Hello,

We are a university robotics team and need a small underwater camera robot, driven by thrusters. It will run in a national contest and afterwards do inspection dives in pools and at sea. A pilot steers it over a thin tether and sees the forward picture live in goggles. It should hold course and depth by itself.

It has to work at 100 m (IP68) and cruise at 5 knots if at all possible. We need 0.8 hours of survey work at a mean draw of 200 W. Our chargers and spares are for 22.2 V packs, and we want to charge without opening the hull. If the link drops, or the pilot presses his stop button, the drives must stop and the robot must float up, in fresh and in salt water alike.

The tether is a 3 mm cable that we already own. It gets snatched: count on 220 N, from straight astern or square to the hull. At the surface the robot also needs a 433 MHz radio link.

One person carries and launches it. We would like 10 kg and can't accept more than 12.5 kg. With its cables connected it must fit our transport case, 950 x 350 x 350 mm inside.

We will build two a year in our own machine shop, with students doing the assembly. There is no money for moulds or dies, and no printed piece can be longer than 330 mm. The budget is a student budget, so this has to be a cheap machine for its class.

Could you send us a design we can build from?

Regards,
The team's technical lead

## Design

**What 100 m and 5 knots ask for**

At 100 m the sea presses with 1.0 MPa on everything dry. Five knots is 2.57 m/s, a dynamic pressure of ½ × 1000 × 2.57² = 3.3 kPa. The dive needs 0.8 h × 200 W = 160 Wh; a 22.2 V, 9 Ah pack holds 200 Wh and leaves a fifth in reserve. The tether's 220 N has to reach metal without passing through a cable seal.

**A slim tube, not an open frame**

An open frame is easy to build. One that fills the case's 350 x 350 face and is half solid drags about 3.3 kPa × 0.061 m² = 200 N. A torpedo shape should need 45 to 70 N, an estimate still to be tested, much of it from the thrusters that stand across the flow. The torpedo wins.

The tube is 120 mm across. The battery hangs under a tray and the control board sits above it. The battery's lower corners then lie √(32² + 40²) = 51 mm from the axis, and the board's corners √(42² + 22²) = 47 mm, so a 100 mm tube with a 46.5 mm inside radius is too small. The tube is 536 mm long; with free-flooding nose and tail cones the robot measures 850 mm.

**No hole through the tube between its seals**

The tube is 6061-T6 with a 3.5 mm wall. With no help from the caps it buckles at 2E/(1−ν²) × (t/D)³ = 4.2 MPa, with D the mean diameter of 116.5 mm. That is four times the load. Clear acrylic of the same size gives 0.19 MPa, so the camera gets its own small housing instead of a clear hull.

The cap screws sit outside the O-rings. Thrusters, fairing and depth sensor are carried by two printed bands clamped round the tube. A key in each band drops into a 1.5 mm pocket, which leaves 2 mm of wall and a local hoop stress of 1.0 × 60 / 2 = 30 MPa. Bending from the 0.75 mm offset adds at most 68 MPa, and the alloy yields at 276. Nylon swells and creeps, so rubber cords in the bands keep the grip.

Each cap is pushed in with 1.0 MPa × π/4 × 113.6² = 10.1 kN. It lands on a ring of 220 mm² at the tube's end, at 46 MPa. Its 11 mm plate bends at about 1.24 × 1.0 × (58/11)² = 34 MPa, perhaps three times that beside a port. Two O-rings seal it.

**Four thrusters, and what they can't do**

Rudders and fins do nothing at rest, where an inspection robot spends much of its time. Six thrusters would allow sideways travel and level diving, but at about 0.8 kg each the extra pair brings 11.1 kg to 12.7 kg, over the limit before any added foam. Four it is.

Two drive thrusters lie 108 mm from the axis, 21 degrees below level. Together they give surge, and against each other yaw. Two vertical ones stand 104 mm out and 135 mm behind mid-length. They pitch and roll the hull.

Each motor gives 0.4 N m at 3,700 rpm, or 155 W. A 71 mm propeller absorbs that at motor speed, so no gearing is needed. Through the duct's 78 mm exit, 52 N at rest takes a jet power of T^1.5/√(4ρA) = 86 W, 55 per cent of the shaft's power. That is believable but untested. At 5 knots I expect 25 N each, so the pair meets only the low end of the drag estimate.

Holding depth has a price. With 1.3 N of lift to cancel from 135 mm aft, and a righting arm of about 15 mm, the hull tilts by some 6 degrees: 1.3 × 0.135 / (109 × 0.015) = 0.11. The drives also push 39 mm below the axis. From rest at full thrust they lift the nose with 104 N × 0.039 m = 4 N m, more than the hull's own righting moment, so the stern pair must push up with about 4 / 0.135 = 30 N. With the hull level, that push also drives the robot up, off its depth. To stay at depth the controller must dip the nose by some 19 degrees. The stern pair then pushes with (4 + 109 × 0.015 × sin 19°) / 0.135 = 34 N, 32 N of it upward; with the 1.3 N of lift that about equals the drives' downward share, 104 × sin 19° = 34 N. How far the nose must dip at speed is to be tested.

**Turning a shaft against the sea**

A magnetic coupling has no rubbing seal, but it needs a second set of bearings in the water and costly magnets. Two PTFE lip seals in tandem, with grease between them, are cheaper. On an 8 mm track they run at π × 0.008 × 3700/60 = 1.55 m/s against 5 m/s allowed, and at 10 bar against 25.

The sea pushes the shaft in with 50 N and ahead thrust adds 52 N, or about 85 N at the motor's peak of 0.65 N m. One 698 bearing, held both ways, takes these 135 N. The 626 at the other end floats on a wave washer. The shaft is 316, hard chromed under the seals.

Its weak point is the pin hole in the 6 mm propeller seat. Pushed sideways at the spinner's tip, 50 mm away, it can yield at 205 MPa × 8.9 mm³ / 50 mm = 36 N.

**Rising, level, when everything stops**

The sealed hull displaces 6.3 litres and the robot weighs 11.1 kg. A tube 100 mm longer would use up the case's length and add only 0.8 kg of net lift, all on the axis. Foam under a top fairing gives over 1 kg, and gives it high up, where it rights the hull. The battery sits low.

With six 39 g steel discs there is 130 g of lift in fresh water. Salt water takes about nine more. Each band has a seat low on each side for up to four discs, so the same discs set lift and level.

The drives hang on one relay, which drops when the link is lost or the stop button opens a loop in the tether.

**Two a year, with no moulds**

Pressure housings, caps and lids are turned from 6061-T6 and anodised all over, and their close fits allow 0.015 mm on the diameter for the coat. Cones, fairing, bands, ducts and propellers are powder-printed PA12, which gives curved shapes without tooling. The fairing is 508 mm long, so it is printed in two pieces, 211 mm with its tongue and 300 mm, and bonded. Discs and trim plates are laser-cut 316, and the tray is folded 5052. Motors, bearings, seals, connectors, battery and speed controllers are bought.

**Tether and cables**

A mesh grip ties the tether to an M6 eye bolt in the rear cap, so the potted seal sees no pull. Three cap screws share the 220 N, at most about 80 N each. The tether leaves the tail through a bell mouth of 9 mm radius and bends at 3.5 diameters. A square pull bends the tail with 220 N × 0.138 m = 30 N m at the edge of its clamp ring. The shell carries about 1 MPa before its openings are counted, and they take over a fifth of the girth. The printed ring is the doubtful part.

Four cables pass through each cap: drives, camera and antenna in front; verticals, depth sensor and tether behind. The cones' open notches pass over the cables, and a loop in the camera's lead lets the nose come off.

**Building and opening it**

The bands go on the bare tube first. The electronics are built on the front cap, tested, and slid in as one rack. The rear cap waits on slack leads while its single plug is screwed fast, then closes the hull. Pumping out air through the vent port draws the caps home and shows leaks. Rings and cones, fairing with its foam, thrusters, camera and sensor follow. Charging socket and main switch are reached through a hand hole under the tail. The vent is opened before any cap is unscrewed.

**Against the brief**

- 100 m, IP68: the hull sums have margin; to be tested under pressure.
- 5 knots: counted as missed, since most of the drag estimate lies above 50 N. At 70 N it makes about 5 × √(50/70) = 4.2 knots; to be tested. For 5 knots the drag must fall to 50 N: the vertical thrusters need streamlined covers, shaped by towing tests, at some cost in mass.
- 0.8 h at 200 W, 22.2 V: met, 200 Wh for 160.
- Charging with the hull shut: the rear cap has a socket for it; to be tested with the team's chargers. A blocking diode keeps the socket dead in the water, but it also hides the pack's voltage, and most lithium chargers won't start without that. So the main switch has a third position, for charging, which bypasses the diode and cuts off the control board: the drives can't run while the socket is live. This path has a 5 A fuse and is held to 3 A, so a full charge takes a little over 9 / 3 = 3 hours.
- Hold course and depth: to be tested; depth holding tilts the hull, by some 19 degrees at full drive thrust from rest, and full drive thrust needs the stern pair to keep the nose down. Can the pilot work with that tilt? If not, the drives must sit higher.
- Stop and float up: lift is 130 g in fresh water by the weight sum, and about 430 g at sea before discs are added; to be confirmed in a pool, as is the drives' stop. The sum leaves out the tether, whose weight in water we need from the team.
- Tether, 220 N: met astern, with a grip rated at 600 N, an eye bolt at 75 kg and M3 screws sheared at 80 / 5 = 16 MPa; square to the hull, the ring must be worked out for 30 N m, then tested.
- Surface radio: to be tested for how far the antenna stands clear.
- Steering and live picture by tether: not shown; the signal over the team's cable, the console and the goggles must be worked out. Dark water also needs a lamp, which the model lacks.
- Mass: 11.1 kg, or 11.4 kg with the discs for the sea; the 12.5 kg limit is met by the weight sum, to be checked on the scales, the 10 kg wish missed. Losing 1.1 kg would take smaller thrusters and cost speed: does the team want that?
- Case: met, 850 x 293 x about 285 mm with cables.
- No moulds, prints under 330 mm: met.
- Cheap for its class: not costed; the parts must be priced before release.

Three weaknesses stay open. The robot can't move sideways: does the contest call for it? The lower spinners are its lowest points, so it must rest on chocks under the tube, never on them, until it gets skids that reach lower. There are no anodes, so it needs rinsing after each sea dive; zinc ones must be added before regular work at sea.

The model that follows doesn't yet have the thruster covers; they must be drawn and towed before 5 knots can be promised.

design.py (build123d, millimetres) builds the pieces and their assembly, and ends with product, the parts list, where each made piece names the folder of its shop programs. Its other words: bodies: what moves as one, the first standing still; joins: how the copies of a body hold; joints: a tree, each at 0 in the pose drawn; cables: drawn only; order: each copy with the way it comes from, and how far; show: about six seconds of the product at work; yearly: how many are made in a year; spec: the ratings, loads, sizes and flows of such a product; drives: what moves each axis; balances: it walks, flies, swims or balances. Part 1 of 4:

FILE: design.py
"""Modular underwater camera robot: a sealed aluminium tube between printed cones, a float fairing and four ducted thrusters.

x runs aft from the nose tip, port is -y. Heights in the sizes are taken from the hull's axis.
"""
import functools
import math

from build123d import *


LENGTH = 850
UP = (Align.CENTER, Align.CENTER, Align.MIN)
DOWN = (Align.CENTER, Align.CENTER, Align.MAX)
SIDES = (-1, 1)  # port, starboard
CLEAR = {3: 3.4, 4: 4.5, 5: 5.5, 6: 6.6}  # clearance holes, ISO 273 medium
SINK_D = 7  # countersink for ISO 10642 M3
SINK_HEAD = 6.72
EDGE = 0.4  # broken edges and lead-ins
COAT = 0.015  # what anodising adds to a diameter: wet pieces are coated all over, and their close fits leave room for it

# Pressure hull
HULL_R = 60
TUBE_X, TUBE_L = 152, 536
TUBE_END = TUBE_X + TUBE_L
TUBE_BORE = 113  # drawn tube 120 x 3.5
MOUTH_D, MOUTH_L = 115.4, 10  # the O-rings pass the screw holes here without touching
SEAL_BORE, SEAL_L, SEAL_LEAD = 113.6, 30, 2.5
CAP_T, CAP_FLANGE, CAP_FLANGE_D, CAP_REGISTER = 11, 4, 119.2, 113.6
CAP_PLAY, CAP_SPIGOT = 0.1, 28.5
CAP_SEAT_D, CAP_NECK, CAP_LEAD = 117.4, 2.5, 0.8  # the neck behind the flange takes a bead of the cone ring
CAP_BOSS_D, CAP_BOSS_H, EYE_TAP = 22, 10, 15  # for the eye bolt that anchors the tether, and by which either cap is drawn out
CAP_END = -CAP_T - CAP_BOSS_H
CAP_GROOVES, CAP_GROOVE_W, CAP_GROOVE_D = (13.5, 20.8), 4.8, 107.8  # ISO 3601 grooves for 3.5 cord, stretched 2.6 % and squeezed 16 %
CAP_POCKET, CAP_SKIRT, CAP_STEP = 94, 102, 9
CAP_SCREW_Z, CAP_SCREW_ANGLES = 5, (90, 215, 325)  # uneven, so that cap and rack go in one way only
TAP_DEPTH = 7  # blind M3 holes
THICK_PORTS = [(-28, -8), (28, -8)]  # thruster cables
THIN_PORTS = [(-14, 28), (14, 28)]  # signal cables
TAPPED_PORTS = [(-13, -29), (13, -29)]  # vent plug and relief valve in the front cap, charging socket and main switch in the rear one
POSTS = [(-36, 19), (36, 19), (-28, -31), (28, -31)]  # the rack's standoffs
POST_L, STUD_L = 40, 6
EYE_M, EYE_SHANK, EYE_COLLAR, EYE_RING, EYE_WIRE = 6, 13, (20, 6), 36, 8  # DIN 580
GRIP_WIRE, GRIP_LOOP, GRIP_MOUTH, GRIP_D, GRIP_L = 1.6, 6, 28, 4.6, 60  # the mesh grip that ties the tether to the eye

# M10 ports, the same in caps, cans and camera
PORT_M, PORT_HOLE, PORT_PLAIN = 10, 10.2, 4
PORT_RECESS, PORT_RECESS_H = 15.2, 1.6  # seat of an O-ring 11 x 2
PEN_HEAD_D, PEN_HEAD_H, PEN_SHANK, PEN_NECK = 18, 9, 18, 3
PEN_BORE, PEN_CUP_D, PEN_CUP_H = 6.5, 12, 7
THICK, THIN, POWER = 6, 3, 5.5  # outside cables, and the battery's

# Cones and their rings
NOSE_L, NOSE_FULL = 133, 1.2
CONE_SKIRT, CONE_WALL = 15, 3
TAIL_X = TUBE_END + CAP_FLANGE + CONE_SKIRT
TAIL_CUT, TAIL_FULL = 17, 1.8  # the ogive is cut off short of its point
TAIL_L, TAIL_TIP = LENGTH + TAIL_CUT - TAIL_X, CONE_SKIRT + LENGTH - TAIL_X
BELL_R, BELL_L, BELL_LIP = 9, 13, 3  # the tether leaves by a bell mouth, round which it bends at 3.5 diameters whichever way it is pulled
NOSE_NOTCH, TAIL_NOTCH = (23, -15, -3), (40, -14, 2)  # length beyond the ring, lower and upper edge
DRAIN_D, VENT_D = 8, 3
HAND_HOLE = (56, 48)  # reaches the main switch and the charging socket from below
SKIRT_RIM, SKIRT_GROOVE = 3, 1  # a groove behind the skirt's rim, as wide as the cap's neck, takes the ring's other bead
# Foam cores: first and last height above the ring, glue gap, and the tether's bore
NOSE_CORE, TAIL_CORE, CORE_GAP, TETHER_WAY = (38, 121), (64, LENGTH - TAIL_X - BELL_L - 1), 0.1, 6
RING_W, RING_R, SLIT = 32, 63.5, 1.5  # the slit shuts before a screw can overstrain the nylon
BEAD_PLAY, RING_KEY = 0.2, 6  # two beads in each ring lock its cone to the cap, and a key keeps the cone from turning
BEADS = [(CONE_SKIRT - SKIRT_RIM - CAP_NECK, HULL_R - SKIRT_GROOVE), (CONE_SKIRT + CAP_FLANGE - CAP_NECK, CAP_SEAT_D / 2)]  # start and floor of their grooves
LUG_T, LUG_TOP, LUG_SCREW_Z, LUG_SCREWS = 12, 74, 69, (6, 16, 26)  # screws drawn up until the lugs' tips meet, at about 150 N each; those of the bands to 400 N
WASHER_3, WASHER_4, WASHER_6 = (3.2, 7, 0.5), (4.3, 9, 0.8), (6.4, 12, 1.6)  # ISO 7089
TAIL_RING_X = TAIL_X - RING_W
TRIM_L, TRIM_T, TRIM_TOP, TRIM_BOTTOM = 104, 3, 64, 80
TRIM_SCREWS = (RING_W - TRIM_L + 6, *LUG_SCREWS)  # the first goes through a spacer that ties the two plates' free ends

# Fairing: station, half width, crown, widest line, and the depth to which the lower curve is drawn
FAIRING = [(166, 56, 68, 25, -22), (185, 62.5, 84, 26, -31), (215, 67, 100, 27, -40), (255, 70, 111, 29, -42), (310, 71, 118, 31, -36), (380, 72, 121, 33, -30),
           (450, 72, 119, 34, -27), (520, 70, 113, 34, -24), (580, 66, 103, 33, -22), (630, 62, 89, 29, -22), (674, 59, 69, 23, -22)]
FAIRING_WALL, FAIRING_GAP = 2, 0.4
# Its lower edge, by station and height, and that edge at both ends of each band: the shell ends on a land of 1.2, not in a feather edge
HEM = [(166, 25.5), (175, 17.5), (185, 11.5), (200, 5.5), (215, 1), (255, -4.5), (290, -3.5), (325, -1), (374, 0.5), (450, 2.5), (520, 6), (580, 11), (630, 15), (674, 18.5)]
BAND_HEMS = [(8.5, 9.5), (12, 16)]
SEAM_X = 374  # the shell is longer than the printer's bed
RIB_T, RIB_H, TONGUE_T, TONGUE_GAP, VENT_FROM_SEAM = 3, 7, 1.6, 0.4, 10
FLOOD_D, FLOOD_Y, FLOOD_Z = 4, 22, 60.5  # two holes in the front frame
FAIRING_SCREW_Z, FAIRING_SEAT_Y, DIMPLE_D, DIMPLE_FLOOR = 32, 62.2, 16, 2.5
ANTENNA_X, ANTENNA_Z, ANTENNA_SLOPE = 590, 101.5, 13  # middle of the pad that carries the foot
FOOT_L, FOOT_W, FOOT_T, FOOT_SCREWS, PAD_T = 84, 24, 7, (2, 32), 9
ANTENNA_D, ANTENNA_H, ANTENNA_AT, SOCKET_H = 20, 30, -27, 7
# Foam blocks: first station, length, half width, crown, widest line
FOAM = {"front": (215, 75, 63, 95.5, 27), "middle": (323.5, 47, 66.5, 113.5, 32), "rear": (536, 60, 61, 90, 31), "band": (293, 28, 60, 106, 46)}
FOAM_XS = {"front": [FOAM["front"][0]], "middle": [FOAM["middle"][0], 379, 428], "rear": [FOAM["rear"][0]], "band": [FOAM["band"][0], 477, 506]}
FOAM_FLANK, FOAM_FOOT, BAND_FOAM_FOOT = 59.5, 25, 76  # the blocks pass the fairing's opening, and three lie over the bands' lugs
FOAM_RAIL_Y, FOAM_RAIL_Z, FOAM_RAIL_T = 26, 80, 4  # each block is bonded to two rails in the fairing, and comes off with it

# Hull bands
BAND_R, BAND_LUG_T, BAND_LUG_TOP, BAND_SCREW_Z = 66, 42, 74, 68.5  # a long, low lug leans on the tube and spares the band
DRIVE_BAND_X, DRIVE_BAND_W = 292, 30
STERN_BAND_X, STERN_BAND_W = 478, 56
BAND_XS = (DRIVE_BAND_X + DRIVE_BAND_W / 2, STERN_BAND_X + STERN_BAND_W / 2)  # their middles
BAND_SCREW_EDGE, BAND_SLIT = 8, 5  # 3 of the slit is left to take up, even in a bore that is printed large
BAND_KEY, KEY_POCKET = (14, 8, 1.3), 1.5  # a key in each band's bore drops into a pocket in the tube's belly, and places and clocks the band
# Two rubber cords line each band, squeezed 23 %. When the nylon has swollen, warmed and crept by 2 round its bore, they still press with 1.2 kN in all
CORD_D, CORD_GROOVE, DRIVE_CORDS, STERN_CORDS = 3.5, (4.4, 2.7), (4.5, 25.5), (7, 40)  # groove: width, depth
INSERT_HOLE = 7  # depth for an M4 insert
# Ballast: a seat low on each side of each band takes up to four discs, which level the hull and set its lift
BALLAST_R, BALLAST_ANGLE, BALLAST_PAD, BALLAST_INSERT = 71, 30, 18, (6, 8)  # angle: from straight below
DISC_D, DISC_T, DISCS = 40, 4, (3, 3)  # for fresh water, on the starboard seats of the drive band and the stern band
SADDLE_W, HORN_H = 28, 13  # two horns cradle the clamp's liner and stop a knock from turning it
NUT_AF, NUT_H, NUT_SLOT, NUT_FLOOR = 10, 6.5, 10.2, 4  # the pipe clamp's M6 nut, keyed in a slot
PRINT_PLAY = 0.4  # across a printed bore or slot
SLEEVE_D, SLEEVE_PRESS = 9, 0.1  # a steel sleeve takes the screw's preload off the nylon
ARM_X, ARM_L, ARM_H, ARM_T, ARM_Z, ARM_SCREWS = 484, 90, 22, 10, -15, (8, 41)  # a key reaches the second screw through the hole in the clamp's ear
ARM_ROUND, ARM_SINK, ARM_SLOT_L = 4, (8, 4.4), 18

# Depth sensor, on the port side
POD_Y, POD_Z, POD_D = 85, 13, 24
SENSOR_X, SENSOR_CAP, SENSOR_BODY, SENSOR_TAIL = 226, 14, 80, 10
CRADLE_X, CRADLE_R, CRADLE_DROP = 268, 8, 10
WEB = [(HULL_R + 2, 2), (HULL_R + 2, -12), (POD_Y, -4), (POD_Y, 2)]  # carries a cradle
TIE_XS, TIE_W, TIE_T, TIE_HEAD = (278, 304), 2.5, 1, (5, 3.6, 4.7)
LEAD_Y, LEAD_Z = 89.5, -1.5  # the antenna's lead lies in a groove of the cradle, under both ties
LEAD_TIE_XS, LEAD_TIE_NOSE, LEAD_PITCH = (352, 382), (116, -82, -18), (THICK + THIN) / 2  # small ties hold it to the thick cables, out of the propeller's reach

# Camera, on the nose's starboard cheek, ahead of hull and cables
CAMERA_X, CAMERA_REACH, CAMERA_DROP, CAMERA_D, CAMERA_L, CAMERA_BACK = 54, 76, 21, 26, 68, 14  # drop: degrees below the level
CAMERA_FLAT, CAMERA_FLAT_ZS = 1, (14, 54)  # keys the housing in its cradle
CAMERA_CRADLE_R, CAMERA_CRADLE_DROP, CAMERA_WRAP = 11, 5, 80  # wrap: degrees of the housing between the cradle's two blunt lips
CAMERA_WEB, CAMERA_TIE_ZS, TIE_WAY = 10, (22, 46), 6
WINDOW_D, WINDOW_Z, WINDOW_T, WINDOW_GROOVE = 20, 3, 8, (4, 2, 17.6)  # groove: start, width, floor
CAMERA_MOUTH, CAMERA_LEAD_ZS = 22, (3.3, 6)  # the O-ring passes the circlip's groove without touching
CLIP_T, CLIP_GROOVE_W, CLIP_Z = 1, 1.1, WINDOW_Z - 0.2
WINDOW_CLIP, BEARING_CLIP = (23, 4.2, 2.5), (20, 4.1, 2.2)  # DIN 472 22 x 1 and 19 x 1: groove, lug, back
MODULE_D, MODULE_L, LENS_GAP, CAMERA_ROOM = 16, 30, 0.8, 14

# Thrusters: z runs from the can's free end to the spinner
DRIVE_X, DRIVE_REACH, DRIVE_DROP = 223, 108, 21  # drop: degrees below the level
VERTICAL_X, VERTICAL_Y, VERTICAL_TOP = 560, 104, 70
CAN_D, CAN_L, CAN_ROUND = 46, 103, 2
LID_T, LID_FLOOR, MOTOR_PLUG, SOCKET_TAIL = 3, 12, (11, 7), (8, 5)  # the can's free end is a lid, behind which the motor plugs on to the socket
CAN_ROOM, SHIELD_SEAT, STATOR_BORE, CAN_MOUTH, CAN_MOUTH_Z = 32, 37.5, 40.05, 41, 93.5
CAN_SCREW_Z, THREE = 98, (0, 120, 240)
SHIELD_Z, SHIELD_T, SHIELD_PRESS, SHIELD_HOLE = 30, 9, 0.06 - COAT, 14
WIRE_HOLE_D, WIRE_HOLE_R, LEAD_SLEEVE_BORE = 5, 13.3, 3.4
BEARING_OD, BEARING_W, FRONT_BEARING, REAR_BEARING = 19, 6, (6, 10.2), (8, 11.5)  # 626 and 698: bore and inner ring
JOURNAL_FIT, FLOATING_SEAT = 0.005, BEARING_OD + 0.03  # k5; the front ring still slides on its wave washer once the shield is pressed in
FIXED_SEAT = BEARING_OD + COAT  # H7 once anodised
FRONT_BEARING_Z, REAR_BEARING_Z = SHIELD_Z + SHIELD_T - BEARING_W, 102  # the rear one is fixed both ways and takes all thrust
WAVE, WAVE_H = (15.3, 18.6, 0.25), 1  # bore, outside and sheet of the wave washer, and its working height
STATOR_Z, STATOR_D, STATOR_L, STATOR_GAP_D, ROTOR_D, ROTOR_BORE = 46, 40, 32, 25.5, 24.7, 8
WINDING_H, WINDING_D, WINDING_BORE, MAGNET_OVER, SLOTS = 3.6, 35, 28, 2, 12
HOUSING_Z, HOUSING_END, HOUSING_FLANGE, HOUSING_TAIL_D, HOUSING_TAIL_Z = 85, 126, 2, 32, 118
HOUSING_GROOVE = (87.2, 2.7, 36.9)  # start, width and floor for an O-ring 36 x 2
HOUSING_ROOM, HOUSING_HOLE, SEAL_D, SEAL_W, SEAL_BACK = 20, 13, 16, 5, (8.4, 16, 1.6)  # a washer backs each seal's lip, and grease fills the room between the two
TRACK_D = 7.95  # the seals' track, 8 with its hard chrome; no bearing passes over it
DUCT_SCREW_R = 12
COLLAR_D, COLLAR_L, SPACER_BORE, SPACER_D = 10.5, 3, 8.1, 10  # the rear bearing sits between the collar and a spacer
PROP_Z, PROP_L, PROP_SEAT, PIN_Z, PIN_D, PIN_L = 132, 28, 6, 136, 2, 12
SHAFT_M, SHAFT_RELIEF, SHAFT_END = 5, (159, 161.5, 3.8), 169
PROP_D, PROP_PITCH, BLADES, BLADE_Z, HUB_D, HUB_END_D = 71, 80, 3, 146, 26, 22
BLADE = [(9, 17, 4.2), (17, 23, 3.6), (25, 29, 2.9), (32, 32, 2.3), (37, 29, 1.9)]  # radius, chord, thickness
SPINNER_Z, SPINNER_BAND, SPINNER_ARC, SPINNER_TIP, SPINNER_TAP = PROP_Z + PROP_L, 10, 28, 10, 11
SPINNER_RISE = math.sqrt((SPINNER_ARC - SPINNER_TIP) ** 2 - (SPINNER_ARC - HUB_END_D / 2) ** 2)  # to the centre of the tip's sphere
DUCT_Z, DUCT_L, DUCT_D, DUCT_THROAT, DUCT_EXIT = 116, 58, 85, 73, (78, 81)
DUCT_HUB_D, DUCT_HUB_Z, DUCT_HUB_T, STRUT = 36, 118.5, 4, (10, 4)
DUCT_PAD = (12, 8, 28, 146)  # width, height, length, middle
LINER_D, LINER_W, LINER_SLIT = 52, 36, 3
CLAMP_W, CLAMP_T, CLAMP_GAP, CLAMP_SCREW_Y, CLAMP_EAR = 20, 1.5, 5, 35, 8
KEEPER = (5, 16, 2)  # the red washer between the ears that keeps one screw of each clamp captive
PLUG_RING, PLUG_BODY, PLUG_NUT, PLUG_SHANK = (18, 12), (14, 18), (16, 18), 12  # diameter and length of each part
GLAND_THREAD = 7
PLUG_L = PLUG_RING[1] + PLUG_BODY[1] + PLUG_NUT[1]
AXIS_Z = math.ceil(SPINNER_Z + SPINNER_BAND + SPINNER_RISE + SPINNER_TIP) - VERTICAL_TOP  # the lower spinners are the lowest points

# Equipment rack
BULKHEAD_D, BULKHEAD_T, LEDGE = 112, 4, (14, 80, 8)
TRAY_X, TRAY_L, TRAY_W, TRAY_T, TRAY_Z, TRAY_FLANGE, TRAY_BEND = TUBE_X + POST_L + BULKHEAD_T, 440, 96, 2, 8, 14, 2
TRAY_TOP, TRAY_END = TRAY_Z + TRAY_T, TRAY_X + TRAY_L
LEDGE_SCREW = (7, 34)  # from the tray's end, from its middle
BOARD_X, BOARD_L, BOARD_W, BOARD_T, BOARD_LIFT, BOARD_HOLE = 277, 124, 84, 1.6, 10, 3.2
BOARD_HOLES = [(x, y) for x in (-57, 57) for y in (-37, 37)]
BOARD_TOP, SUPPLY_PITCH = TRAY_TOP + BOARD_LIFT + BOARD_T, 3.96  # the supply's plug is a JST VH
BOARD_PLUGS = {"supply": (55, 25), "coil": (56, -24), "tether": (56, 9), "depth": (56, -9), "esc 1": (46, -27), "esc 2": (46, 27), "esc 3": (46, -17), "esc 4": (46, 17),
               "leak aft": (46, -6), "battery": (46, 5), "camera": (-55, 14), "leak fore": (-55, 0), "bus": (12, 17), "antenna": (-48, -14)}
BATTERY_X, BATTERY, BATTERY_PAD = 234, (185, 64, 46), 2
STOP, STOP_GAP, STOP_SCREW_Y = (14, 44, 16), 1, 14  # a block at each end of the battery
STOP_XS = [BATTERY_X + BATTERY[0] / 2 + s * (BATTERY[0] / 2 + STOP_GAP + STOP[0] / 2) for s in SIDES]
STRAP_XS, STRAP_W, STRAP_T = (268, 406), 16, 1
ESC, ESC_XS, ESC_Y = (52, 24, 10), (370, 597), 21
BUS_X, BUS, EAR_T = 462, (24, 48, 18), 4
WIRE_SLOT_X, WIRE_SLOT, WIRE_SLOT_R = 493, (22, 20), 4
FUSE_AT, FUSE = (539, -21), (44, 20, 18)
RELAY_AT, RELAY = (546, 18), (30, 28, 26)
SMALL_FUSE_AT, SMALL_FUSE = (538, -3), (24, 12, 12)
CHARGE_FUSE_AT, DIODE_AT = (488, -36), (556, -36)  # the diode's screw; the tray takes its heat, 1.8 W at 3 A if a charger runs with the main switch at on or off, and none in the charging position
DIODE, DIODE_TAB, DIODE_HOLE, DIODE_LEG, DIODE_PITCH = (15.9, 10.2, 4.7), (6.7, 2.6), 3.3, (13, 0.8, 0.6), 5.08  # TO-220F: body, tab, hole from the tab's end, legs
CLINCH_D, CLINCH_BODY, CLINCH_SHANK = 4.2, (6.3, 1.5), 0.9
STERN_Z, STERN_SHELL, STERN_FLANGE, STERN_SCREWS = 24, (52.8, 11.1, 2.5), (66.9, 15.3, 1), 61.1  # D-sub, shell size D
STERN_REAR, STERN_CUT_OUT = (55.3, 13.6, 3), (56.3, 14.6, 3.5)  # MIL-DTL-24308 size 5: width, height and corner of the rear shell, and of its cut-out for front mounting
STERN_BACK, STERN_PLUG_L, JACK_POST = 10, 17, (6, 10, 5)  # jack post: length, stud, tapped depth
PROBE, PROBE_Z = (1.6, 10, 8), -51.5  # wet once 7 ml lie in the level hull
BOARD_POSTS = [(BOARD_X + x, y) for x, y in BOARD_HOLES]
EARS_ABOVE = [*[(BUS_X, s * (BUS[1] / 2 + 5)) for s in SIDES], *[(SMALL_FUSE_AT[0] + s * (SMALL_FUSE[0] / 2 + 5), SMALL_FUSE_AT[1]) for s in SIDES]]
EARS_BELOW = [(at[0] + s * (size[0] / 2 + 5), at[1]) for at, size in ((FUSE_AT, FUSE), (RELAY_AT, RELAY), (CHARGE_FUSE_AT, SMALL_FUSE)) for s in SIDES]
NUTS_BELOW = [*BOARD_POSTS, *EARS_ABOVE, DIODE_AT]
CLINCH_HOLES = NUTS_BELOW + EARS_BELOW
LEDGE_HOLES = [(x, s * LEDGE_SCREW[1]) for x in (TRAY_X + LEDGE_SCREW[0], TRAY_END - LEDGE_SCREW[0]) for s in SIDES]
STOP_HOLES = [(x, s * STOP_SCREW_Y) for x in STOP_XS for s in SIDES]
STRAP_SLOTS, STRAP_SLOT = [(x, s * (BATTERY[1] + STRAP_T) / 2) for x in STRAP_XS for s in SIDES], (STRAP_W + 1, 3)


def frame(origin, z_dir, x_dir=None):
    return Plane(origin, x_dir=x_dir, z_dir=z_dir).location


def radial(radius, z, angles):
    """Places round the z axis, each looking outward."""
    return [Rot(0, 0, a) * frame((radius, 0, z), (1, 0, 0), (0, 0, 1)) for a in angles]


def half_section(points):
    """The (radius, z) outline of a turned piece."""
    with BuildSketch(Plane.XZ, mode=Mode.PRIVATE) as section:
        with BuildLine():
            Polyline(*points, close=True)
        make_face()
    return section.sketch


def drilled(d, depth):
    """A blind hole below z = 0 that ends in the drill's point."""
    return revolve(half_section([(0, 0), (d / 2, 0), (d / 2, -depth), (0, -depth - 0.3 * d)]), Axis.Z, mode=Mode.PRIVATE)


def blind_m3():
    """M3, tapped TAP_DEPTH deep, with the tap drill's run-out below."""
    return revolve(half_section([(0, 0), (1.5, 0), (1.5, -TAP_DEPTH), (1.25, -TAP_DEPTH), (1.25, -TAP_DEPTH - 0.8), (0, -TAP_DEPTH - 1.55)]), Axis.Z, mode=Mode.PRIVATE)


def sunk_m3(depth):
    """A countersunk clearance hole below z = 0."""
    return revolve(half_section([(0, 0), (SINK_D / 2, 0), (CLEAR[3] / 2, (CLEAR[3] - SINK_D) / 2), (CLEAR[3] / 2, -depth), (0, -depth)]), Axis.Z, mode=Mode.PRIVATE)


# ---------------------------------------------------------------- pressure hull

TUBE_MOUTH = [(MOUTH_D / 2 + EDGE, 0), (MOUTH_D / 2, EDGE), (MOUTH_D / 2, MOUTH_L), (SEAL_BORE / 2, MOUTH_L + SEAL_LEAD), (SEAL_BORE / 2, SEAL_L), (TUBE_BORE / 2, SEAL_L + 0.5)]
CAP_OUTSIDE = [(CAP_BOSS_D / 2 - EDGE, CAP_END), (CAP_BOSS_D / 2, CAP_END + EDGE), (CAP_BOSS_D / 2, -CAP_T),
               (CAP_REGISTER / 2 - 1, -CAP_T), (CAP_REGISTER / 2, 1 - CAP_T), (CAP_REGISTER / 2, -CAP_FLANGE), (CAP_FLANGE_D / 2 - CAP_LEAD, -CAP_FLANGE), (CAP_FLANGE_D / 2, CAP_LEAD - CAP_FLANGE)]
CAP_PLUG = [((SEAL_BORE - CAP_PLAY) / 2 - EDGE, CAP_SPIGOT), ((SEAL_BORE - CAP_PLAY) / 2, CAP_SPIGOT - 1), ((SEAL_BORE - CAP_PLAY) / 2, MOUTH_L),
            (MOUTH_D / 2 - CAP_PLAY, MOUTH_L - 1), (MOUTH_D / 2 - CAP_PLAY, 0), (CAP_SEAT_D / 2, 0), (CAP_SEAT_D / 2, -CAP_NECK), (CAP_FLANGE_D / 2, -CAP_NECK)]
CAP_INSIDE = [(CAP_SKIRT / 2 + EDGE, CAP_SPIGOT), (CAP_SKIRT / 2, CAP_SPIGOT - EDGE), (CAP_SKIRT / 2, CAP_STEP + 4), (CAP_POCKET / 2, CAP_STEP), (CAP_POCKET / 2, 0)]
EYE_DRILL = (EYE_M - 1, EYE_TAP + 1.6)
POCKET, POCKET_ZS = [size + PRINT_PLAY for size in BAND_KEY[:2]], [x - TUBE_X for x in BAND_XS]


def make_hull_tube():
    with BuildPart() as tube:
        revolve(half_section([(HULL_R, 0), *TUBE_MOUTH, *[(r, TUBE_L - z) for r, z in TUBE_MOUTH[::-1]], (HULL_R, TUBE_L)]), Axis.Z)
        with Locations(*[p for z in (CAP_SCREW_Z, TUBE_L - CAP_SCREW_Z) for p in radial(HULL_R, z, CAP_SCREW_ANGLES)]):
            add(sunk_m3(4), mode=Mode.SUBTRACT)
        with BuildSketch(*[Plane(p) for z in POCKET_ZS for p in radial(HULL_R, z, [270])]):
            SlotOverall(*POCKET)
        extrude(amount=-KEY_POCKET, mode=Mode.SUBTRACT)
    return tube.part


def make_end_cap():
    with BuildPart() as cap:
        revolve(half_section([(0, CAP_END), *CAP_OUTSIDE, *CAP_PLUG[::-1], *CAP_INSIDE, (0, 0)]), Axis.Z)
        with BuildSketch(Plane.XZ):
            with Locations(*[(CAP_GROOVE_D / 2, z) for z in CAP_GROOVES]):
                Rectangle(5, CAP_GROOVE_W, align=Align.MIN)
        revolve(axis=Axis.Z, mode=Mode.SUBTRACT)
        with Locations(*[(x, y, -CAP_T) for x, y in THICK_PORTS + THIN_PORTS]):
            Cylinder(PORT_HOLE / 2, CAP_T, align=UP, mode=Mode.SUBTRACT)
            Cylinder(PORT_RECESS / 2, PORT_RECESS_H, align=UP, mode=Mode.SUBTRACT)
        with Locations(*[(x, y, -CAP_T) for x, y in TAPPED_PORTS]):
            Cylinder(PORT_M / 2, CAP_T, align=UP, mode=Mode.SUBTRACT)
            Cylinder(PORT_HOLE / 2, PORT_PLAIN, align=UP, mode=Mode.SUBTRACT)
            Cylinder(PORT_RECESS / 2, PORT_RECESS_H, align=UP, mode=Mode.SUBTRACT)
        with Locations(frame((0, 0, CAP_END), (0, 0, -1))):
            Cylinder(EYE_M / 2, EYE_TAP, align=DOWN, mode=Mode.SUBTRACT)
            add(drilled(*EYE_DRILL), mode=Mode.SUBTRACT)
        with Locations(*POSTS, *radial(MOUTH_D / 2 - CAP_PLAY, CAP_SCREW_Z, CAP_SCREW_ANGLES)):
            add(blind_m3(), mode=Mode.SUBTRACT)
    return cap.part


PEN_OUTSIDE = [(PORT_M / 2 - 1, -PEN_SHANK), (PORT_M / 2, 1 - PEN_SHANK), (PORT_M / 2, 0), (PEN_HEAD_D / 2, 0), (PEN_HEAD_D / 2, PEN_HEAD_H - 0.8), (PEN_HEAD_D / 2 - 0.8, PEN_HEAD_H)]


def make_penetrator():
    """A hollow bolt with a knurled head; the cable is potted in its cup."""
    with BuildPart() as bolt:
        revolve(half_section([(0, -PEN_SHANK), *PEN_OUTSIDE, (0, PEN_HEAD_H)]), Axis.Z)
        with Locations((0, 0, PEN_HEAD_H)):
            CounterBoreHole(PEN_BORE / 2, PEN_CUP_D / 2, PEN_CUP_H)
    return bolt.part


def make_vent_plug():
    """Closes the port through which the hull is pumped down for its leak test, and vented before a cap is unscrewed."""
    with BuildPart() as plug:
        revolve(half_section([(0, -PEN_SHANK), *PEN_OUTSIDE, (0, PEN_HEAD_H)]), Axis.Z)
    return plug.part


# ---------------------------------------------------------------- cones, rings and fairing

def ogive(radius, length, full, steps=18):
    """Half section of a cone with its skirt: an ellipse where full is 1, more pointed above."""
    turns = [math.pi / 2 * k / steps for k in range(steps)]
    with BuildSketch(Plane.XZ, mode=Mode.PRIVATE) as section:
        with BuildLine():
            Spline(*[(radius * math.cos(t) ** full, CONE_SKIRT + length * math.sin(t)) for t in turns], (0, CONE_SKIRT + length))
            Polyline((0, CONE_SKIRT + length), (0, 0), (radius, 0), (radius, CONE_SKIRT))
        make_face()
    return section.sketch


def cone(length, full, notch, key_angle):
    """A free-flooding cone along z, its top toward +y, with a cable notch on each side and a slot for its ring's key."""
    reach, low, high = notch
    with BuildPart(mode=Mode.PRIVATE) as shell:
        revolve(ogive(HULL_R, length, full), Axis.Z)
        revolve(ogive(HULL_R - CONE_WALL, length - CONE_WALL - 1, full), Axis.Z, mode=Mode.SUBTRACT)
        with BuildSketch(Plane.XZ):
            Polygon((HULL_R - SKIRT_GROOVE, 0), (HULL_R + 1, 0), (HULL_R + 1, 1.5 * (SKIRT_GROOVE + 1)), align=None)  # leads the rim under the bead
            with Locations((HULL_R - SKIRT_GROOVE, SKIRT_RIM)):
                Rectangle(2 * SKIRT_GROOVE, CAP_NECK, align=Align.MIN)
        revolve(axis=Axis.Z, mode=Mode.SUBTRACT)
        with Locations((0, (low + high) / 2)):
            Box(3 * HULL_R, high - low, CONE_SKIRT + reach, align=UP, mode=Mode.SUBTRACT)
        with Locations(*radial(HULL_R, 0, [key_angle])):
            Box(2 * (SKIRT_RIM + CAP_NECK), RING_KEY + 2 * BEAD_PLAY, 4 * CONE_WALL, mode=Mode.SUBTRACT)
        with Locations(*radial(HULL_R, CONE_SKIRT + VENT_D, [90])):
            Hole(VENT_D / 2, 2 * CONE_WALL)  # lets out the air above the notches
    return shell.part


CAMERA_SEAT = Rot(0, 0, 90 + CAMERA_DROP) * frame((0, CAMERA_REACH, CONE_SKIRT + NOSE_L - CAMERA_X), (0, 0, -1), (-1, 0, 0))  # on the nose cone; z aft, y outward


def camera_cradle():
    """A bar that the housing's flat lies on, and a web with a way for each tie."""
    start, end = CAMERA_FLAT_ZS[0] + PRINT_PLAY / 2, CAMERA_FLAT_ZS[1] - PRINT_PLAY / 2
    with BuildPart(mode=Mode.PRIVATE) as cradle:
        with Locations((0, -CAMERA_CRADLE_DROP, start)):
            Box(CAMERA_WEB, CAMERA_D, end - start, align=(Align.CENTER, Align.MAX, Align.MIN))
        with Locations(*[(0, 0, z) for z in CAMERA_TIE_ZS]):
            Box(CAMERA_D, 4 * CAMERA_D, TIE_WAY, mode=Mode.SUBTRACT)
        with BuildSketch(Plane.XY.offset(start)):
            with Locations((0, -CAMERA_CRADLE_DROP)):
                Circle(CAMERA_CRADLE_R)
            Polygon((0, 0), *[(s * CAMERA_D * math.tan(math.radians(CAMERA_WRAP / 2)), -CAMERA_D) for s in SIDES], align=None, mode=Mode.INTERSECT)
        extrude(amount=end - start)
        with BuildSketch():
            Circle(CAMERA_D / 2)
            with Locations((0, -CAMERA_D / 2)):
                Rectangle(CAMERA_D, 2 * CAMERA_FLAT, mode=Mode.SUBTRACT)
        extrude(amount=CAMERA_L, mode=Mode.SUBTRACT)
    return cradle.part


def make_nose_cone():
    with BuildPart() as nose:
        with Locations(CAMERA_SEAT):
            add(camera_cradle())
        revolve(ogive(HULL_R - CONE_WALL / 2, NOSE_L - CONE_WALL / 2, NOSE_FULL), Axis.Z, mode=Mode.SUBTRACT)
        add(cone(NOSE_L, NOSE_FULL, NOSE_NOTCH, 270))
        with Locations(*radial(HULL_R, CONE_SKIRT + DRAIN_D, [270])):
            Cylinder(DRAIN_D / 2, 4 * CONE_WALL, mode=Mode.SUBTRACT)
    return nose.part


def make_tail_cone():
    with BuildPart() as tail:
        add(cone(TAIL_L, TAIL_FULL, TAIL_NOTCH, 90))
        with BuildSketch(Plane.XZ):
            with Locations((0, CONE_SKIRT + 6 + HAND_HOLE[0] / 2)):
                SlotOverall(*HAND_HOLE, rotation=90)
        extrude(amount=HULL_R + 1, mode=Mode.SUBTRACT)
        with BuildPart():  # the solid tip that holds the bell mouth
            revolve(ogive(HULL_R - CONE_WALL / 2, TAIL_L - CONE_WALL / 2, TAIL_FULL), Axis.Z)
            split(bisect_by=Plane.XY.offset(TAIL_TIP - BELL_L))
        split(bisect_by=Plane.XY.offset(TAIL_TIP), keep=Keep.BOTTOM)
        fillet(tail.faces().sort_by(Axis.Z)[-1].outer_wire().edges(), BELL_LIP)
        with BuildSketch(Plane.XZ):
            with BuildLine():
                mouth, throat, inside = (TETHER_WAY / 2 + BELL_R, TAIL_TIP), (TETHER_WAY / 2, TAIL_TIP - BELL_R), TAIL_TIP - BELL_L
                Polyline(throat, (throat[0], inside + 1), (throat[0] + 1, inside), (0, inside), (0, TAIL_TIP), mouth)
                RadiusArc(throat, mouth, BELL_R)
            make_face()
        revolve(axis=Axis.Z, mode=Mode.SUBTRACT)
    return tail.part


def core_points(length, full, start, end):
    """From the tip of a foam core to its base, along the inside of its cone; every other point is the middle of an arc."""
    radius, reach = HULL_R - CONE_WALL - CORE_GAP, length - CONE_WALL - 1 - CORE_GAP
    first, last = math.asin(end / reach), math.asin(start / reach)
    return [(radius * math.cos(t) ** full, CONE_SKIRT + reach * math.sin(t)) for t in [first + (last - first) * k / 6 for k in range(7)]]


NOSE_CORE_POINTS, TAIL_CORE_POINTS = core_points(NOSE_L, NOSE_FULL, *NOSE_CORE), core_points(TAIL_L, TAIL_FULL, *TAIL_CORE)


def core(points, bore=0):
    with BuildPart(mode=Mode.PRIVATE) as foam:
        with BuildSketch(Plane.XZ):
            with BuildLine():
                for k in range(0, len(points) - 1, 2):
                    ThreePointArc(*points[k:k + 3])
                Polyline(points[-1], (bore / 2, points[-1][1]), (bore / 2, points[0][1]), points[0])
            make_face()
        revolve(axis=Axis.Z)
    return foam.part


def make_nose_foam():
    with BuildPart() as foam:
        add(core(NOSE_CORE_POINTS))
    return foam.part


def make_tail_foam():
    with BuildPart() as foam:
        add(core(TAIL_CORE_POINTS, TETHER_WAY))
    return foam.part


def collar(width, radius, slit, lug_t, lug_top, screw_z, screw_xs, screw):
    """A ring along x for the hull, slit through the lug on its top."""
    with BuildPart(mode=Mode.PRIVATE) as ring:
        with BuildSketch(Plane.YZ) as outline:
            Circle(radius)
            with Locations((0, lug_top / 2)):
                RectangleRounded(lug_t, lug_top, 1)
            fillet([v for v in outline.vertices() if HULL_R < v.Y < radius], 1.2)
            Circle(HULL_R, mode=Mode.SUBTRACT)
            with Locations((0, lug_top)):
                Rectangle(slit, lug_top, mode=Mode.SUBTRACT)
        extrude(amount=width)
        chamfer([e for e in ring.edges().filter_by(GeomType.CIRCLE) if abs(e.radius - HULL_R) < 0.01], 0.6)
        with Locations(*[frame((x, 0, screw_z), (0, 1, 0)) for x in screw_xs]):
            Cylinder(CLEAR[screw] / 2, lug_t + 4, mode=Mode.SUBTRACT)
    return ring.part


def make_cone_ring():
    """Its cone lies toward -x. Slack, it springs over the cap's flange and the cone's rim; screwed up, it locks them."""
    with BuildPart() as ring:
        with BuildSketch():
            for x, floor in BEADS:
                with Locations((x + BEAD_PLAY, floor + BEAD_PLAY)):
                    Rectangle(CAP_NECK - 2 * BEAD_PLAY, CONE_WALL, align=Align.MIN)
        revolve(axis=Axis.X)
        with Locations((0, 0, HULL_R)):
            Box(2 * RING_W, SLIT, HULL_R, mode=Mode.SUBTRACT)
        with Locations((BEADS[0][0] + BEAD_PLAY, 0, -HULL_R)):
            Box(SKIRT_RIM + CAP_NECK - 2 * BEAD_PLAY, RING_KEY, 2 * (CONE_WALL - 1), align=(Align.MIN, Align.CENTER, Align.CENTER))
        add(collar(RING_W, RING_R, SLIT, LUG_T, LUG_TOP, LUG_SCREW_Z, LUG_SCREWS, 3))
    return ring.part


def make_trim_plate():
    """Hangs on the tail ring's lug; x as on the ring, y away from the hull."""
    with BuildPart() as plate:
        with BuildSketch():
            with Locations((RING_W - TRIM_L / 2, (TRIM_TOP + TRIM_BOTTOM) / 2)):
                RectangleRounded(TRIM_L, TRIM_BOTTOM - TRIM_TOP, 3)
            with Locations(*[(x, LUG_SCREW_Z) for x in TRIM_SCREWS]):
                Circle(CLEAR[3] / 2, mode=Mode.SUBTRACT)
        extrude(amount=TRIM_T)
    return plate.part


def egg(x, half, crown, widest, bottom, inset=0):
    """A section across the fairing: two half ellipses that meet at the widest line."""
    with BuildSketch(Plane((x, 0, widest), (0, 1, 0), (1, 0, 0)), mode=Mode.PRIVATE) as section:
        with BuildLine():
            EllipticalCenterArc((0, 0), half - inset, crown - widest - inset, 0, arc_size=180)
            EllipticalCenterArc((0, 0), half - inset, widest - bottom - inset, 180, arc_size=180)
        make_face()
    return section.sketch


def tunnel(x, length, radius):
    """The room that the hull or a band takes when the fairing is lowered over it."""
    with BuildPart(mode=Mode.PRIVATE) as room:
        with BuildSketch(Plane.YZ.offset(x)):
            Circle(radius)
            Rectangle(2 * radius, 2 * radius, align=(Align.CENTER, Align.MAX))
        extrude(amount=length)
    return room.part


SEAM_ROW = (SEAM_X, *FAIRING[5][1:])
BAND_WAYS = [(x - FAIRING_GAP, x + width + FAIRING_GAP) for x, width in ((DRIVE_BAND_X, DRIVE_BAND_W), (STERN_BAND_X, STERN_BAND_W))]
FAIRING_SEATS = [frame((x, s * FAIRING_SEAT_Y, FAIRING_SCREW_Z), (0, s, 0)) for x in BAND_XS for s in SIDES]
ANTENNA_PAD = Pos(ANTENNA_X, 0, ANTENNA_Z) * Rot(0, ANTENNA_SLOPE, 0)
ANTENNA_SEAT = Pos(ANTENNA_AT, 0, FOOT_T - 1) * Rot(0, -ANTENNA_SLOPE, 0)  # on the foot; the antenna stands upright


def below_hem():
    """What lies under the fairing's lower edge, seen from the side."""
    with BuildSketch(Plane.XZ, mode=Mode.PRIVATE) as side:
        with BuildLine():
            Spline(*HEM)
            Polyline(HEM[-1], (LENGTH, HEM[-1][1]), (LENGTH, -HULL_R), (0, -HULL_R), (0, HEM[0][1]), HEM[0])
        make_face()
        for (start, end), (front, rear) in zip(BAND_WAYS, BAND_HEMS):
            Polygon((start, -HULL_R), (end, -HULL_R), (end, rear), (start, front), align=None)
    return side.sketch


@functools.cache
def fairing():
    """The whole shell, with a frame at its seam and at each end, a dimple for each screw and two rails for each float."""
    with BuildPart(mode=Mode.PRIVATE) as room:
        loft([egg(*row, FAIRING_WALL + 0.5 * (row not in FAIRING[2:-2])) for row in FAIRING])  # more where it is steep
        with Locations((FAIRING[0][0], 0, 0), (SEAM_X, 0, 0), (FAIRING[-1][0], 0, 0)):
            Box(2 * RIB_T, 300, 300, mode=Mode.SUBTRACT)
        with Locations(*FAIRING_SEATS):
            Cylinder(DIMPLE_D / 2 + FAIRING_WALL, 20, align=UP, mode=Mode.SUBTRACT)
        for which, xs in FOAM_XS.items():
            with BuildSketch(*[Plane.YZ.offset(x) for x in xs]):
                with Locations(*[(s * FOAM_RAIL_Y, FOAM_RAIL_Z) for s in SIDES]):
                    Rectangle(FOAM_RAIL_T, 2 * HULL_R, align=(Align.CENTER, Align.MIN))
                add(band_foam_section() if which == "band" else foam_section(which), mode=Mode.SUBTRACT)
            extrude(amount=FOAM[which][1], dir=(1, 0, 0), mode=Mode.SUBTRACT)
    with BuildPart(mode=Mode.PRIVATE) as shell:
        loft([egg(*row) for row in FAIRING])
        add(room.part, mode=Mode.SUBTRACT)
        extrude(egg(*SEAM_ROW, RIB_H), RIB_T + 1, both=True, mode=Mode.SUBTRACT)
        add(tunnel(0, LENGTH, HULL_R + FAIRING_GAP), mode=Mode.SUBTRACT)
        for start, end in BAND_WAYS:
            add(tunnel(start, end - start, BAND_R + FAIRING_GAP), mode=Mode.SUBTRACT)
        extrude(below_hem(), 2 * HULL_R, both=True, mode=Mode.SUBTRACT)
        with Locations(*[(SEAM_X + s * VENT_FROM_SEAM, 0, SEAM_ROW[2]) for s in SIDES]):
            Cylinder(VENT_D / 2, 20, mode=Mode.SUBTRACT)  # lets the air out on each side of the frame
        with Locations(*FAIRING_SEATS):
            Cylinder(CLEAR[4] / 2 + 0.25, 20, mode=Mode.SUBTRACT)
            with Locations((0, 0, DIMPLE_FLOOR)):
                Cylinder(DIMPLE_D / 2, 20, align=UP, mode=Mode.SUBTRACT)
    return shell.part


def make_front_fairing():
    with BuildPart() as half:
        add(fairing())
        split(bisect_by=Plane.YZ.offset(SEAM_X), keep=Keep.BOTTOM)
        with Locations(*[frame((FAIRING[0][0], s * FLOOD_Y, FLOOD_Z), (1, 0, 0)) for s in SIDES]):
            Cylinder(FLOOD_D / 2, 2 * RIB_T + 1, mode=Mode.SUBTRACT)
        with BuildPart():  # a tongue locates the rear half while the glue sets
            extrude(egg(SEAM_X - RIB_T, *SEAM_ROW[1:], RIB_H - 1), RIB_T, dir=(1, 0, 0))
            extrude(egg(*SEAM_ROW, RIB_H + TONGUE_GAP), RIB_T, dir=(1, 0, 0))
            extrude(egg(*SEAM_ROW, RIB_H + TONGUE_GAP + TONGUE_T), RIB_T + 1, both=True, mode=Mode.SUBTRACT)
            split(bisect_by=Plane.XY.offset(SEAM_ROW[3] + 5))
    return half.part


def make_rear_fairing():
    with BuildPart() as half:
        add(fairing())
        split(bisect_by=Plane.YZ.offset(SEAM_X), keep=Keep.TOP)
        with BuildSketch(ANTENNA_PAD):
            SlotOverall(FOOT_L, FOOT_W)
        extrude(amount=-PAD_T)
        with Locations(*[ANTENNA_PAD * Pos(x, 0) for x in FOOT_SCREWS]):
            Cylinder(2, PAD_T - 2, align=DOWN, mode=Mode.SUBTRACT)  # for M3 inserts
    return half.part


def make_antenna_foot():
    with BuildPart() as foot:
        with BuildSketch():
            SlotOverall(FOOT_L, FOOT_W)
        extrude(amount=FOOT_T)
        fillet(foot.faces().sort_by(Axis.Z)[-1].edges(), 1.5)
        with Locations(ANTENNA_SEAT * Pos(0, 0, -12)):
            Cone(ANTENNA_D / 2 + 3, ANTENNA_D / 2 + 1.8, 12 + SOCKET_H, align=UP)
        split(bisect_by=Plane.XY)
        with Locations(ANTENNA_SEAT):
            Cylinder(ANTENNA_D / 2 + 0.2, 2 * SOCKET_H, align=UP, mode=Mode.SUBTRACT)
        with Locations(*[(x, 0, FOOT_T) for x in FOOT_SCREWS]):
            Hole(CLEAR[3] / 2)
    return foot.part


def foam_corners(which):
    """Right half of a foam block's section, from its foot beside the hull by the flank, hip and shoulder to the crown."""
    half, crown, widest = FOAM[which][2:]
    on = lambda degrees: (half * math.cos(math.radians(degrees)), widest + (crown - widest) * math.sin(math.radians(degrees)))
    hip, shoulder = math.degrees(math.acos(FOAM_FLANK / half)), 50
    return (math.sqrt((HULL_R + FAIRING_GAP) ** 2 - FOAM_FOOT**2), FOAM_FOOT), (FOAM_FLANK, FOAM_FOOT), on(hip), on((hip + shoulder) / 2), on(shoulder), (0, crown)


def foam_section(which):
    """It lies in x and y about the hull's axis."""
    foot, corner, hip, side, shoulder, crown = foam_corners(which)
    with BuildSketch(mode=Mode.PRIVATE) as section:
        with BuildLine():
            right = [Line(foot, corner), Line(corner, hip), ThreePointArc(hip, side, shoulder)]
            mirror(right, about=Plane.YZ)
            ThreePointArc(shoulder, crown, (-shoulder[0], shoulder[1]))
            ThreePointArc(foot, (0, HULL_R + FAIRING_GAP), (-foot[0], foot[1]))
        make_face()
    return section.sketch


def band_foam_section():
    radius, _, centre = FOAM["band"][2:]
    with BuildSketch(mode=Mode.PRIVATE) as section:
        with Locations((0, centre)):
            Circle(radius)
        with Locations((0, BAND_FOAM_FOOT)):
            Rectangle(3 * radius, 3 * radius, align=(Align.CENTER, Align.MAX), mode=Mode.SUBTRACT)
    return section.sketch


def foam_block(which):
    """Rigid closed-cell PVC foam, 200 kg/m3."""
    with BuildPart(mode=Mode.PRIVATE) as block:
        extrude(foam_section(which), FOAM[which][1], dir=(0, 0, 1))
    return block.part


def make_front_foam():
    with BuildPart() as block:
        add(foam_block("front"))
    return block.part


def make_middle_foam():
    with BuildPart() as block:
        add(foam_block("middle"))
    return block.part


def make_rear_foam():
    with BuildPart() as block:
        add(foam_block("rear"))
    return block.part


def make_band_foam():
    with BuildPart() as block:
        extrude(band_foam_section(), FOAM["band"][1], dir=(0, 0, 1))
    return block.part


# ---------------------------------------------------------------- bands and arms

CLAMP_R = LINER_D / 2 + CLAMP_T
DRIVE_WAYS = [Vector(0, s * math.cos(math.radians(DRIVE_DROP)), -math.sin(math.radians(DRIVE_DROP))) for s in SIDES]
DRIVE_NUT_R = DRIVE_REACH - CLAMP_R - NUT_H
ARM_Y = VERTICAL_Y - CLAMP_R - NUT_H - NUT_FLOOR
ARM_NUT_X = VERTICAL_X - ARM_X
BALLAST_SEATS = [Rot(180 + s * BALLAST_ANGLE, 0, 0) * Pos(0, 0, BALLAST_R) for s in SIDES]


def band(width):
    """A hull band with the two bosses that the fairing is screwed to, and two seats for ballast."""
    with BuildPart(mode=Mode.PRIVATE) as ring:
        add(collar(width, BAND_R, BAND_SLIT, BAND_LUG_T, BAND_LUG_TOP, BAND_SCREW_Z, (BAND_SCREW_EDGE, width - BAND_SCREW_EDGE), 4))
        with Locations(*[frame((width / 2, s * FAIRING_SEAT_Y, FAIRING_SCREW_Z), (0, s, 0)) for s in SIDES]):
            Cylinder(5.5, 13, align=DOWN)
            Cylinder(2.5, INSERT_HOLE, align=DOWN, mode=Mode.SUBTRACT)
        with Locations(*[Pos(width / 2, 0, 0) * seat for seat in BALLAST_SEATS]):
            Cylinder(BALLAST_PAD / 2, BALLAST_R - HULL_R - 1, align=DOWN)
            Cylinder(BALLAST_INSERT[0] / 2, BALLAST_INSERT[1] + 1.5, align=DOWN, mode=Mode.SUBTRACT)
        add(Cylinder(HULL_R, 2 * width, rotation=(0, 90, 0), mode=Mode.PRIVATE), mode=Mode.SUBTRACT)
    return ring.part


def cord_grooves(xs):
    with BuildSketch(mode=Mode.PRIVATE) as grooves:
        with Locations(*[(x, HULL_R) for x in xs]):
            Rectangle(CORD_GROOVE[0], 2 * CORD_GROOVE[1])
    return grooves.sketch


def band_key(width):
    """Opposite the slit, where the band stands still as it is tightened. The slack band is sprung open, and slides on with the key riding on the tube."""
    length, breadth, height = BAND_KEY
    with BuildPart(mode=Mode.PRIVATE) as key:
        with BuildSketch(Plane.XY.offset(height - HULL_R)):
            with Locations((width / 2, 0)):
                SlotOverall(length, breadth)
        extrude(amount=-2 * height)
        chamfer(key.faces().sort_by(Axis.Z)[-1].edges(), 0.3)
    return key.part

def make_drive_band():
    """Carries the drive thrusters on two saddles, and the depth sensor on a cradle."""
    tie = TIE_XS[1] - DRIVE_BAND_X
    with BuildPart() as part:
        add(band(DRIVE_BAND_W))
        for way in DRIVE_WAYS:
            saddle = Plane(Vector(DRIVE_BAND_W / 2, 0, 0) + way * DRIVE_NUT_R, (1, 0, 0), way)
            with BuildSketch(saddle.offset(HORN_H)):
                Rectangle(DRIVE_BAND_W, SADDLE_W)
            extrude(amount=HULL_R + 2 - DRIVE_NUT_R - HORN_H)
            with Locations(saddle):
                with Locations((0, 0, NUT_H + CLAMP_R)):
                    Cylinder(LINER_D / 2, LINER_W, rotation=(0, 90, 0), mode=Mode.SUBTRACT)
                with Locations((0, 0, NUT_H - 0.5)):
                    Box(CLAMP_W + 2 * PRINT_PLAY, SADDLE_W, HORN_H, align=UP, mode=Mode.SUBTRACT)
                Box(NUT_AF + PRINT_PLAY, SADDLE_W, NUT_H, align=UP, mode=Mode.SUBTRACT)
                Cylinder((SLEEVE_D - SLEEVE_PRESS) / 2, 20, mode=Mode.SUBTRACT)
                with Locations((0, 0, -NUT_FLOOR)):
                    Cylinder(WASHER_6[1] / 2 + 0.5, 15, align=DOWN, mode=Mode.SUBTRACT)
        with BuildSketch(Plane.YZ.offset(CRADLE_X - DRIVE_BAND_X)):
            with Locations((-POD_Y, POD_Z - CRADLE_DROP)):
                Circle(CRADLE_R)
            with Locations(Pos(-LEAD_Y, LEAD_Z) * Rot(0, 0, 225) * Pos(THIN / 2, 0)):
                SlotCenterToCenter(THIN, THIN + PRINT_PLAY, mode=Mode.SUBTRACT)
        extrude(amount=DRIVE_BAND_X + DRIVE_BAND_W - CRADLE_X)
        for start, end in ((0, tie - TIE_WAY / 2), (tie + TIE_WAY / 2, DRIVE_BAND_W)):  # the rear tie passes between the two webs
            with BuildSketch(Plane.YZ.offset(start)):
                Polygon(*[(-y, z) for y, z in WEB[::-1]], align=None)
            extrude(amount=end - start, dir=(1, 0, 0))
        with Locations((0, -POD_Y, POD_Z)):
            Cylinder(POD_D / 2, 4 * DRIVE_BAND_W, rotation=(0, 90, 0), mode=Mode.SUBTRACT)
        revolve(cord_grooves(DRIVE_CORDS), Axis.X, mode=Mode.SUBTRACT)
        add(band_key(DRIVE_BAND_W))
    return part.part


def make_stern_band():
    with BuildPart() as part:
        add(band(STERN_BAND_W))
        for s in SIDES:
            with Locations(frame((STERN_BAND_W / 2, s * ARM_Y, ARM_Z), (0, s, 0), (1, 0, 0))):
                Box(STERN_BAND_W - 2, ARM_H + 2, 12, align=DOWN)
            with Locations(*[frame((ARM_X - STERN_BAND_X + x, s * ARM_Y, ARM_Z), (0, s, 0)) for x in ARM_SCREWS]):
                Cylinder(2.5, 2 * INSERT_HOLE, align=DOWN, mode=Mode.SUBTRACT)  # right through, so that the melt has a way out
        Cylinder(HULL_R, 2 * STERN_BAND_W, rotation=(0, 90, 0), mode=Mode.SUBTRACT)
        revolve(cord_grooves(STERN_CORDS), Axis.X, mode=Mode.SUBTRACT)
        add(band_key(STERN_BAND_W))
    return part.part


def make_ballast_disc():
    with BuildPart() as disc:
        with BuildSketch():
            Circle(DISC_D / 2)
            Circle(CLEAR[5] / 2, mode=Mode.SUBTRACT)
        extrude(amount=DISC_T)
    return disc.part


def make_stern_arm():
    with BuildPart() as arm:
        with BuildSketch():
            RectangleRounded(ARM_L, ARM_H, ARM_ROUND, align=(Align.MIN, Align.CENTER))
        extrude(amount=ARM_T)
        with Locations(*[(x, 0, ARM_T) for x in ARM_SCREWS]):
            CounterBoreHole(CLEAR[4] / 2, ARM_SINK[0] / 2, ARM_SINK[1])
        with BuildSketch(Plane.XY.offset(NUT_FLOOR)):
            with Locations((ARM_NUT_X, 0)):
                SlotOverall(ARM_SLOT_L, NUT_SLOT)
        extrude(amount=ARM_T, mode=Mode.SUBTRACT)
        with Locations((ARM_NUT_X, 0, NUT_FLOOR)):
            Hole(CLEAR[6] / 2)
    return arm.part


def make_clamp_liner():
    with BuildPart() as liner:
        Cylinder(LINER_D / 2, LINER_W)
        Cylinder(CAN_D / 2, LINER_W, mode=Mode.SUBTRACT)
        chamfer(liner.edges().filter_by(GeomType.CIRCLE), 0.6)
        with Locations((0, LINER_D / 2)):
            Box(LINER_SLIT, LINER_D / 2, LINER_W, mode=Mode.SUBTRACT)
    return liner.part


# ---------------------------------------------------------------- thruster

CAN_INSIDE = [(CAN_MOUTH / 2 + EDGE, CAN_L), (CAN_MOUTH / 2, CAN_L - EDGE), (CAN_MOUTH / 2, CAN_MOUTH_Z), (STATOR_BORE / 2, CAN_MOUTH_Z - 1.5), (STATOR_BORE / 2, STATOR_Z),
              (SHIELD_SEAT / 2 + EDGE, STATOR_Z), (SHIELD_SEAT / 2, STATOR_Z - 1), (SHIELD_SEAT / 2, SHIELD_Z), (CAN_ROOM / 2, SHIELD_Z)]


def at_lid(z):
    """The can's two mouths are alike: the place at the lid's end that answers to z at the seal housing's."""
    return CAN_L + LID_T - z


CAN_FORE = [*[(r, at_lid(z)) for r, z in CAN_INSIDE[:4]], (STATOR_BORE / 2, at_lid(HOUSING_Z) + 1), (CAN_ROOM / 2, at_lid(HOUSING_Z) + 1)]


def make_motor_can():
    with BuildPart() as can:
        revolve(half_section([(CAN_D / 2, LID_T), (CAN_D / 2, CAN_L), *CAN_INSIDE, *CAN_FORE[::-1]]), Axis.Z)
        with Locations(*[p for z in (CAN_SCREW_Z, at_lid(CAN_SCREW_Z)) for p in radial(CAN_D / 2, z, THREE)]):
            add(sunk_m3(4), mode=Mode.SUBTRACT)
    return can.part


SHIELD_R = (SHIELD_SEAT + SHIELD_PRESS) / 2
SHIELD_OUTSIDE = [(SHIELD_R - EDGE, SHIELD_Z + SHIELD_T), (SHIELD_R, SHIELD_Z + SHIELD_T - EDGE), (SHIELD_R, SHIELD_Z + 0.6), (SHIELD_R - 0.6, SHIELD_Z)]
SHIELD_INSIDE = [(FLOATING_SEAT / 2 + EDGE, SHIELD_Z + SHIELD_T), (FLOATING_SEAT / 2, SHIELD_Z + SHIELD_T - EDGE), (FLOATING_SEAT / 2, FRONT_BEARING_Z - WAVE_H), (SHIELD_HOLE / 2, FRONT_BEARING_Z - WAVE_H)]


def make_end_shield():
    with BuildPart() as shield:
        revolve(half_section([*SHIELD_OUTSIDE, (SHIELD_HOLE / 2, SHIELD_Z), *SHIELD_INSIDE[::-1]]), Axis.Z)
        with Locations((0, 0, SHIELD_Z + SHIELD_T)):
            with PolarLocations(WIRE_HOLE_R, len(THREE)):
                Hole(WIRE_HOLE_D / 2)  # one for each phase
    return shield.part


SPIGOT_R, SPIGOT_MOUTH_R = (STATOR_BORE - 0.05) / 2 - COAT, (CAN_MOUTH - 0.1) / 2  # the gap in the mouth is packed with silicone grease
SEAL_ZS = [HOUSING_END - k * (SEAL_W + SEAL_BACK[2]) for k in (2, 1)]  # of the washers
HOUSING_PLUG = [(SPIGOT_R - EDGE, HOUSING_Z), (SPIGOT_R, HOUSING_Z + 1), (SPIGOT_R, CAN_MOUTH_Z), (SPIGOT_MOUTH_R, CAN_MOUTH_Z + 1), (SPIGOT_MOUTH_R, CAN_L), (CAN_D / 2, CAN_L)]
HOUSING_TAIL = [(HOUSING_TAIL_D / 2 - EDGE, HOUSING_END), (HOUSING_TAIL_D / 2, HOUSING_END - EDGE), (HOUSING_TAIL_D / 2, HOUSING_TAIL_Z), (CAN_D / 2, CAN_L + HOUSING_FLANGE)]
HOUSING_SEAT = [(HOUSING_ROOM / 2 + EDGE, HOUSING_Z), (HOUSING_ROOM / 2, HOUSING_Z + EDGE), (HOUSING_ROOM / 2, REAR_BEARING_Z - 5), (FIXED_SEAT / 2, REAR_BEARING_Z - 3.5),
                (FIXED_SEAT / 2, REAR_BEARING_Z + BEARING_W), (HOUSING_HOLE / 2, REAR_BEARING_Z + BEARING_W)]
HOUSING_GLAND = [(SEAL_D / 2 + EDGE, HOUSING_END), (SEAL_D / 2, HOUSING_END - 1), (SEAL_D / 2, SEAL_ZS[0]), (HOUSING_HOLE / 2, SEAL_ZS[0])]
DUCT_SCREWS = [(DUCT_SCREW_R * math.cos(math.radians(a)), DUCT_SCREW_R * math.sin(math.radians(a))) for a in THREE]


def make_seal_housing():
    with BuildPart() as housing:
        revolve(half_section([*HOUSING_PLUG, *HOUSING_TAIL[::-1], *HOUSING_GLAND, *HOUSING_SEAT[::-1]]), Axis.Z)
        with BuildSketch(Plane.XZ):
            with Locations((HOUSING_GROOVE[2] / 2, HOUSING_GROOVE[0])):
                Rectangle(5, HOUSING_GROOVE[1], align=Align.MIN)
        revolve(axis=Axis.Z, mode=Mode.SUBTRACT)
        with Locations((0, 0, REAR_BEARING_Z)):
            Cylinder(BEARING_CLIP[0] / 2, CLIP_GROOVE_W, align=DOWN, mode=Mode.SUBTRACT)
        with Locations(*radial(SPIGOT_MOUTH_R, CAN_SCREW_Z, THREE), *[(x, y, HOUSING_END) for x, y in DUCT_SCREWS]):
            add(blind_m3(), mode=Mode.SUBTRACT)
    return housing.part


LID_PLUG = [(r, at_lid(z)) for r, z in HOUSING_PLUG]
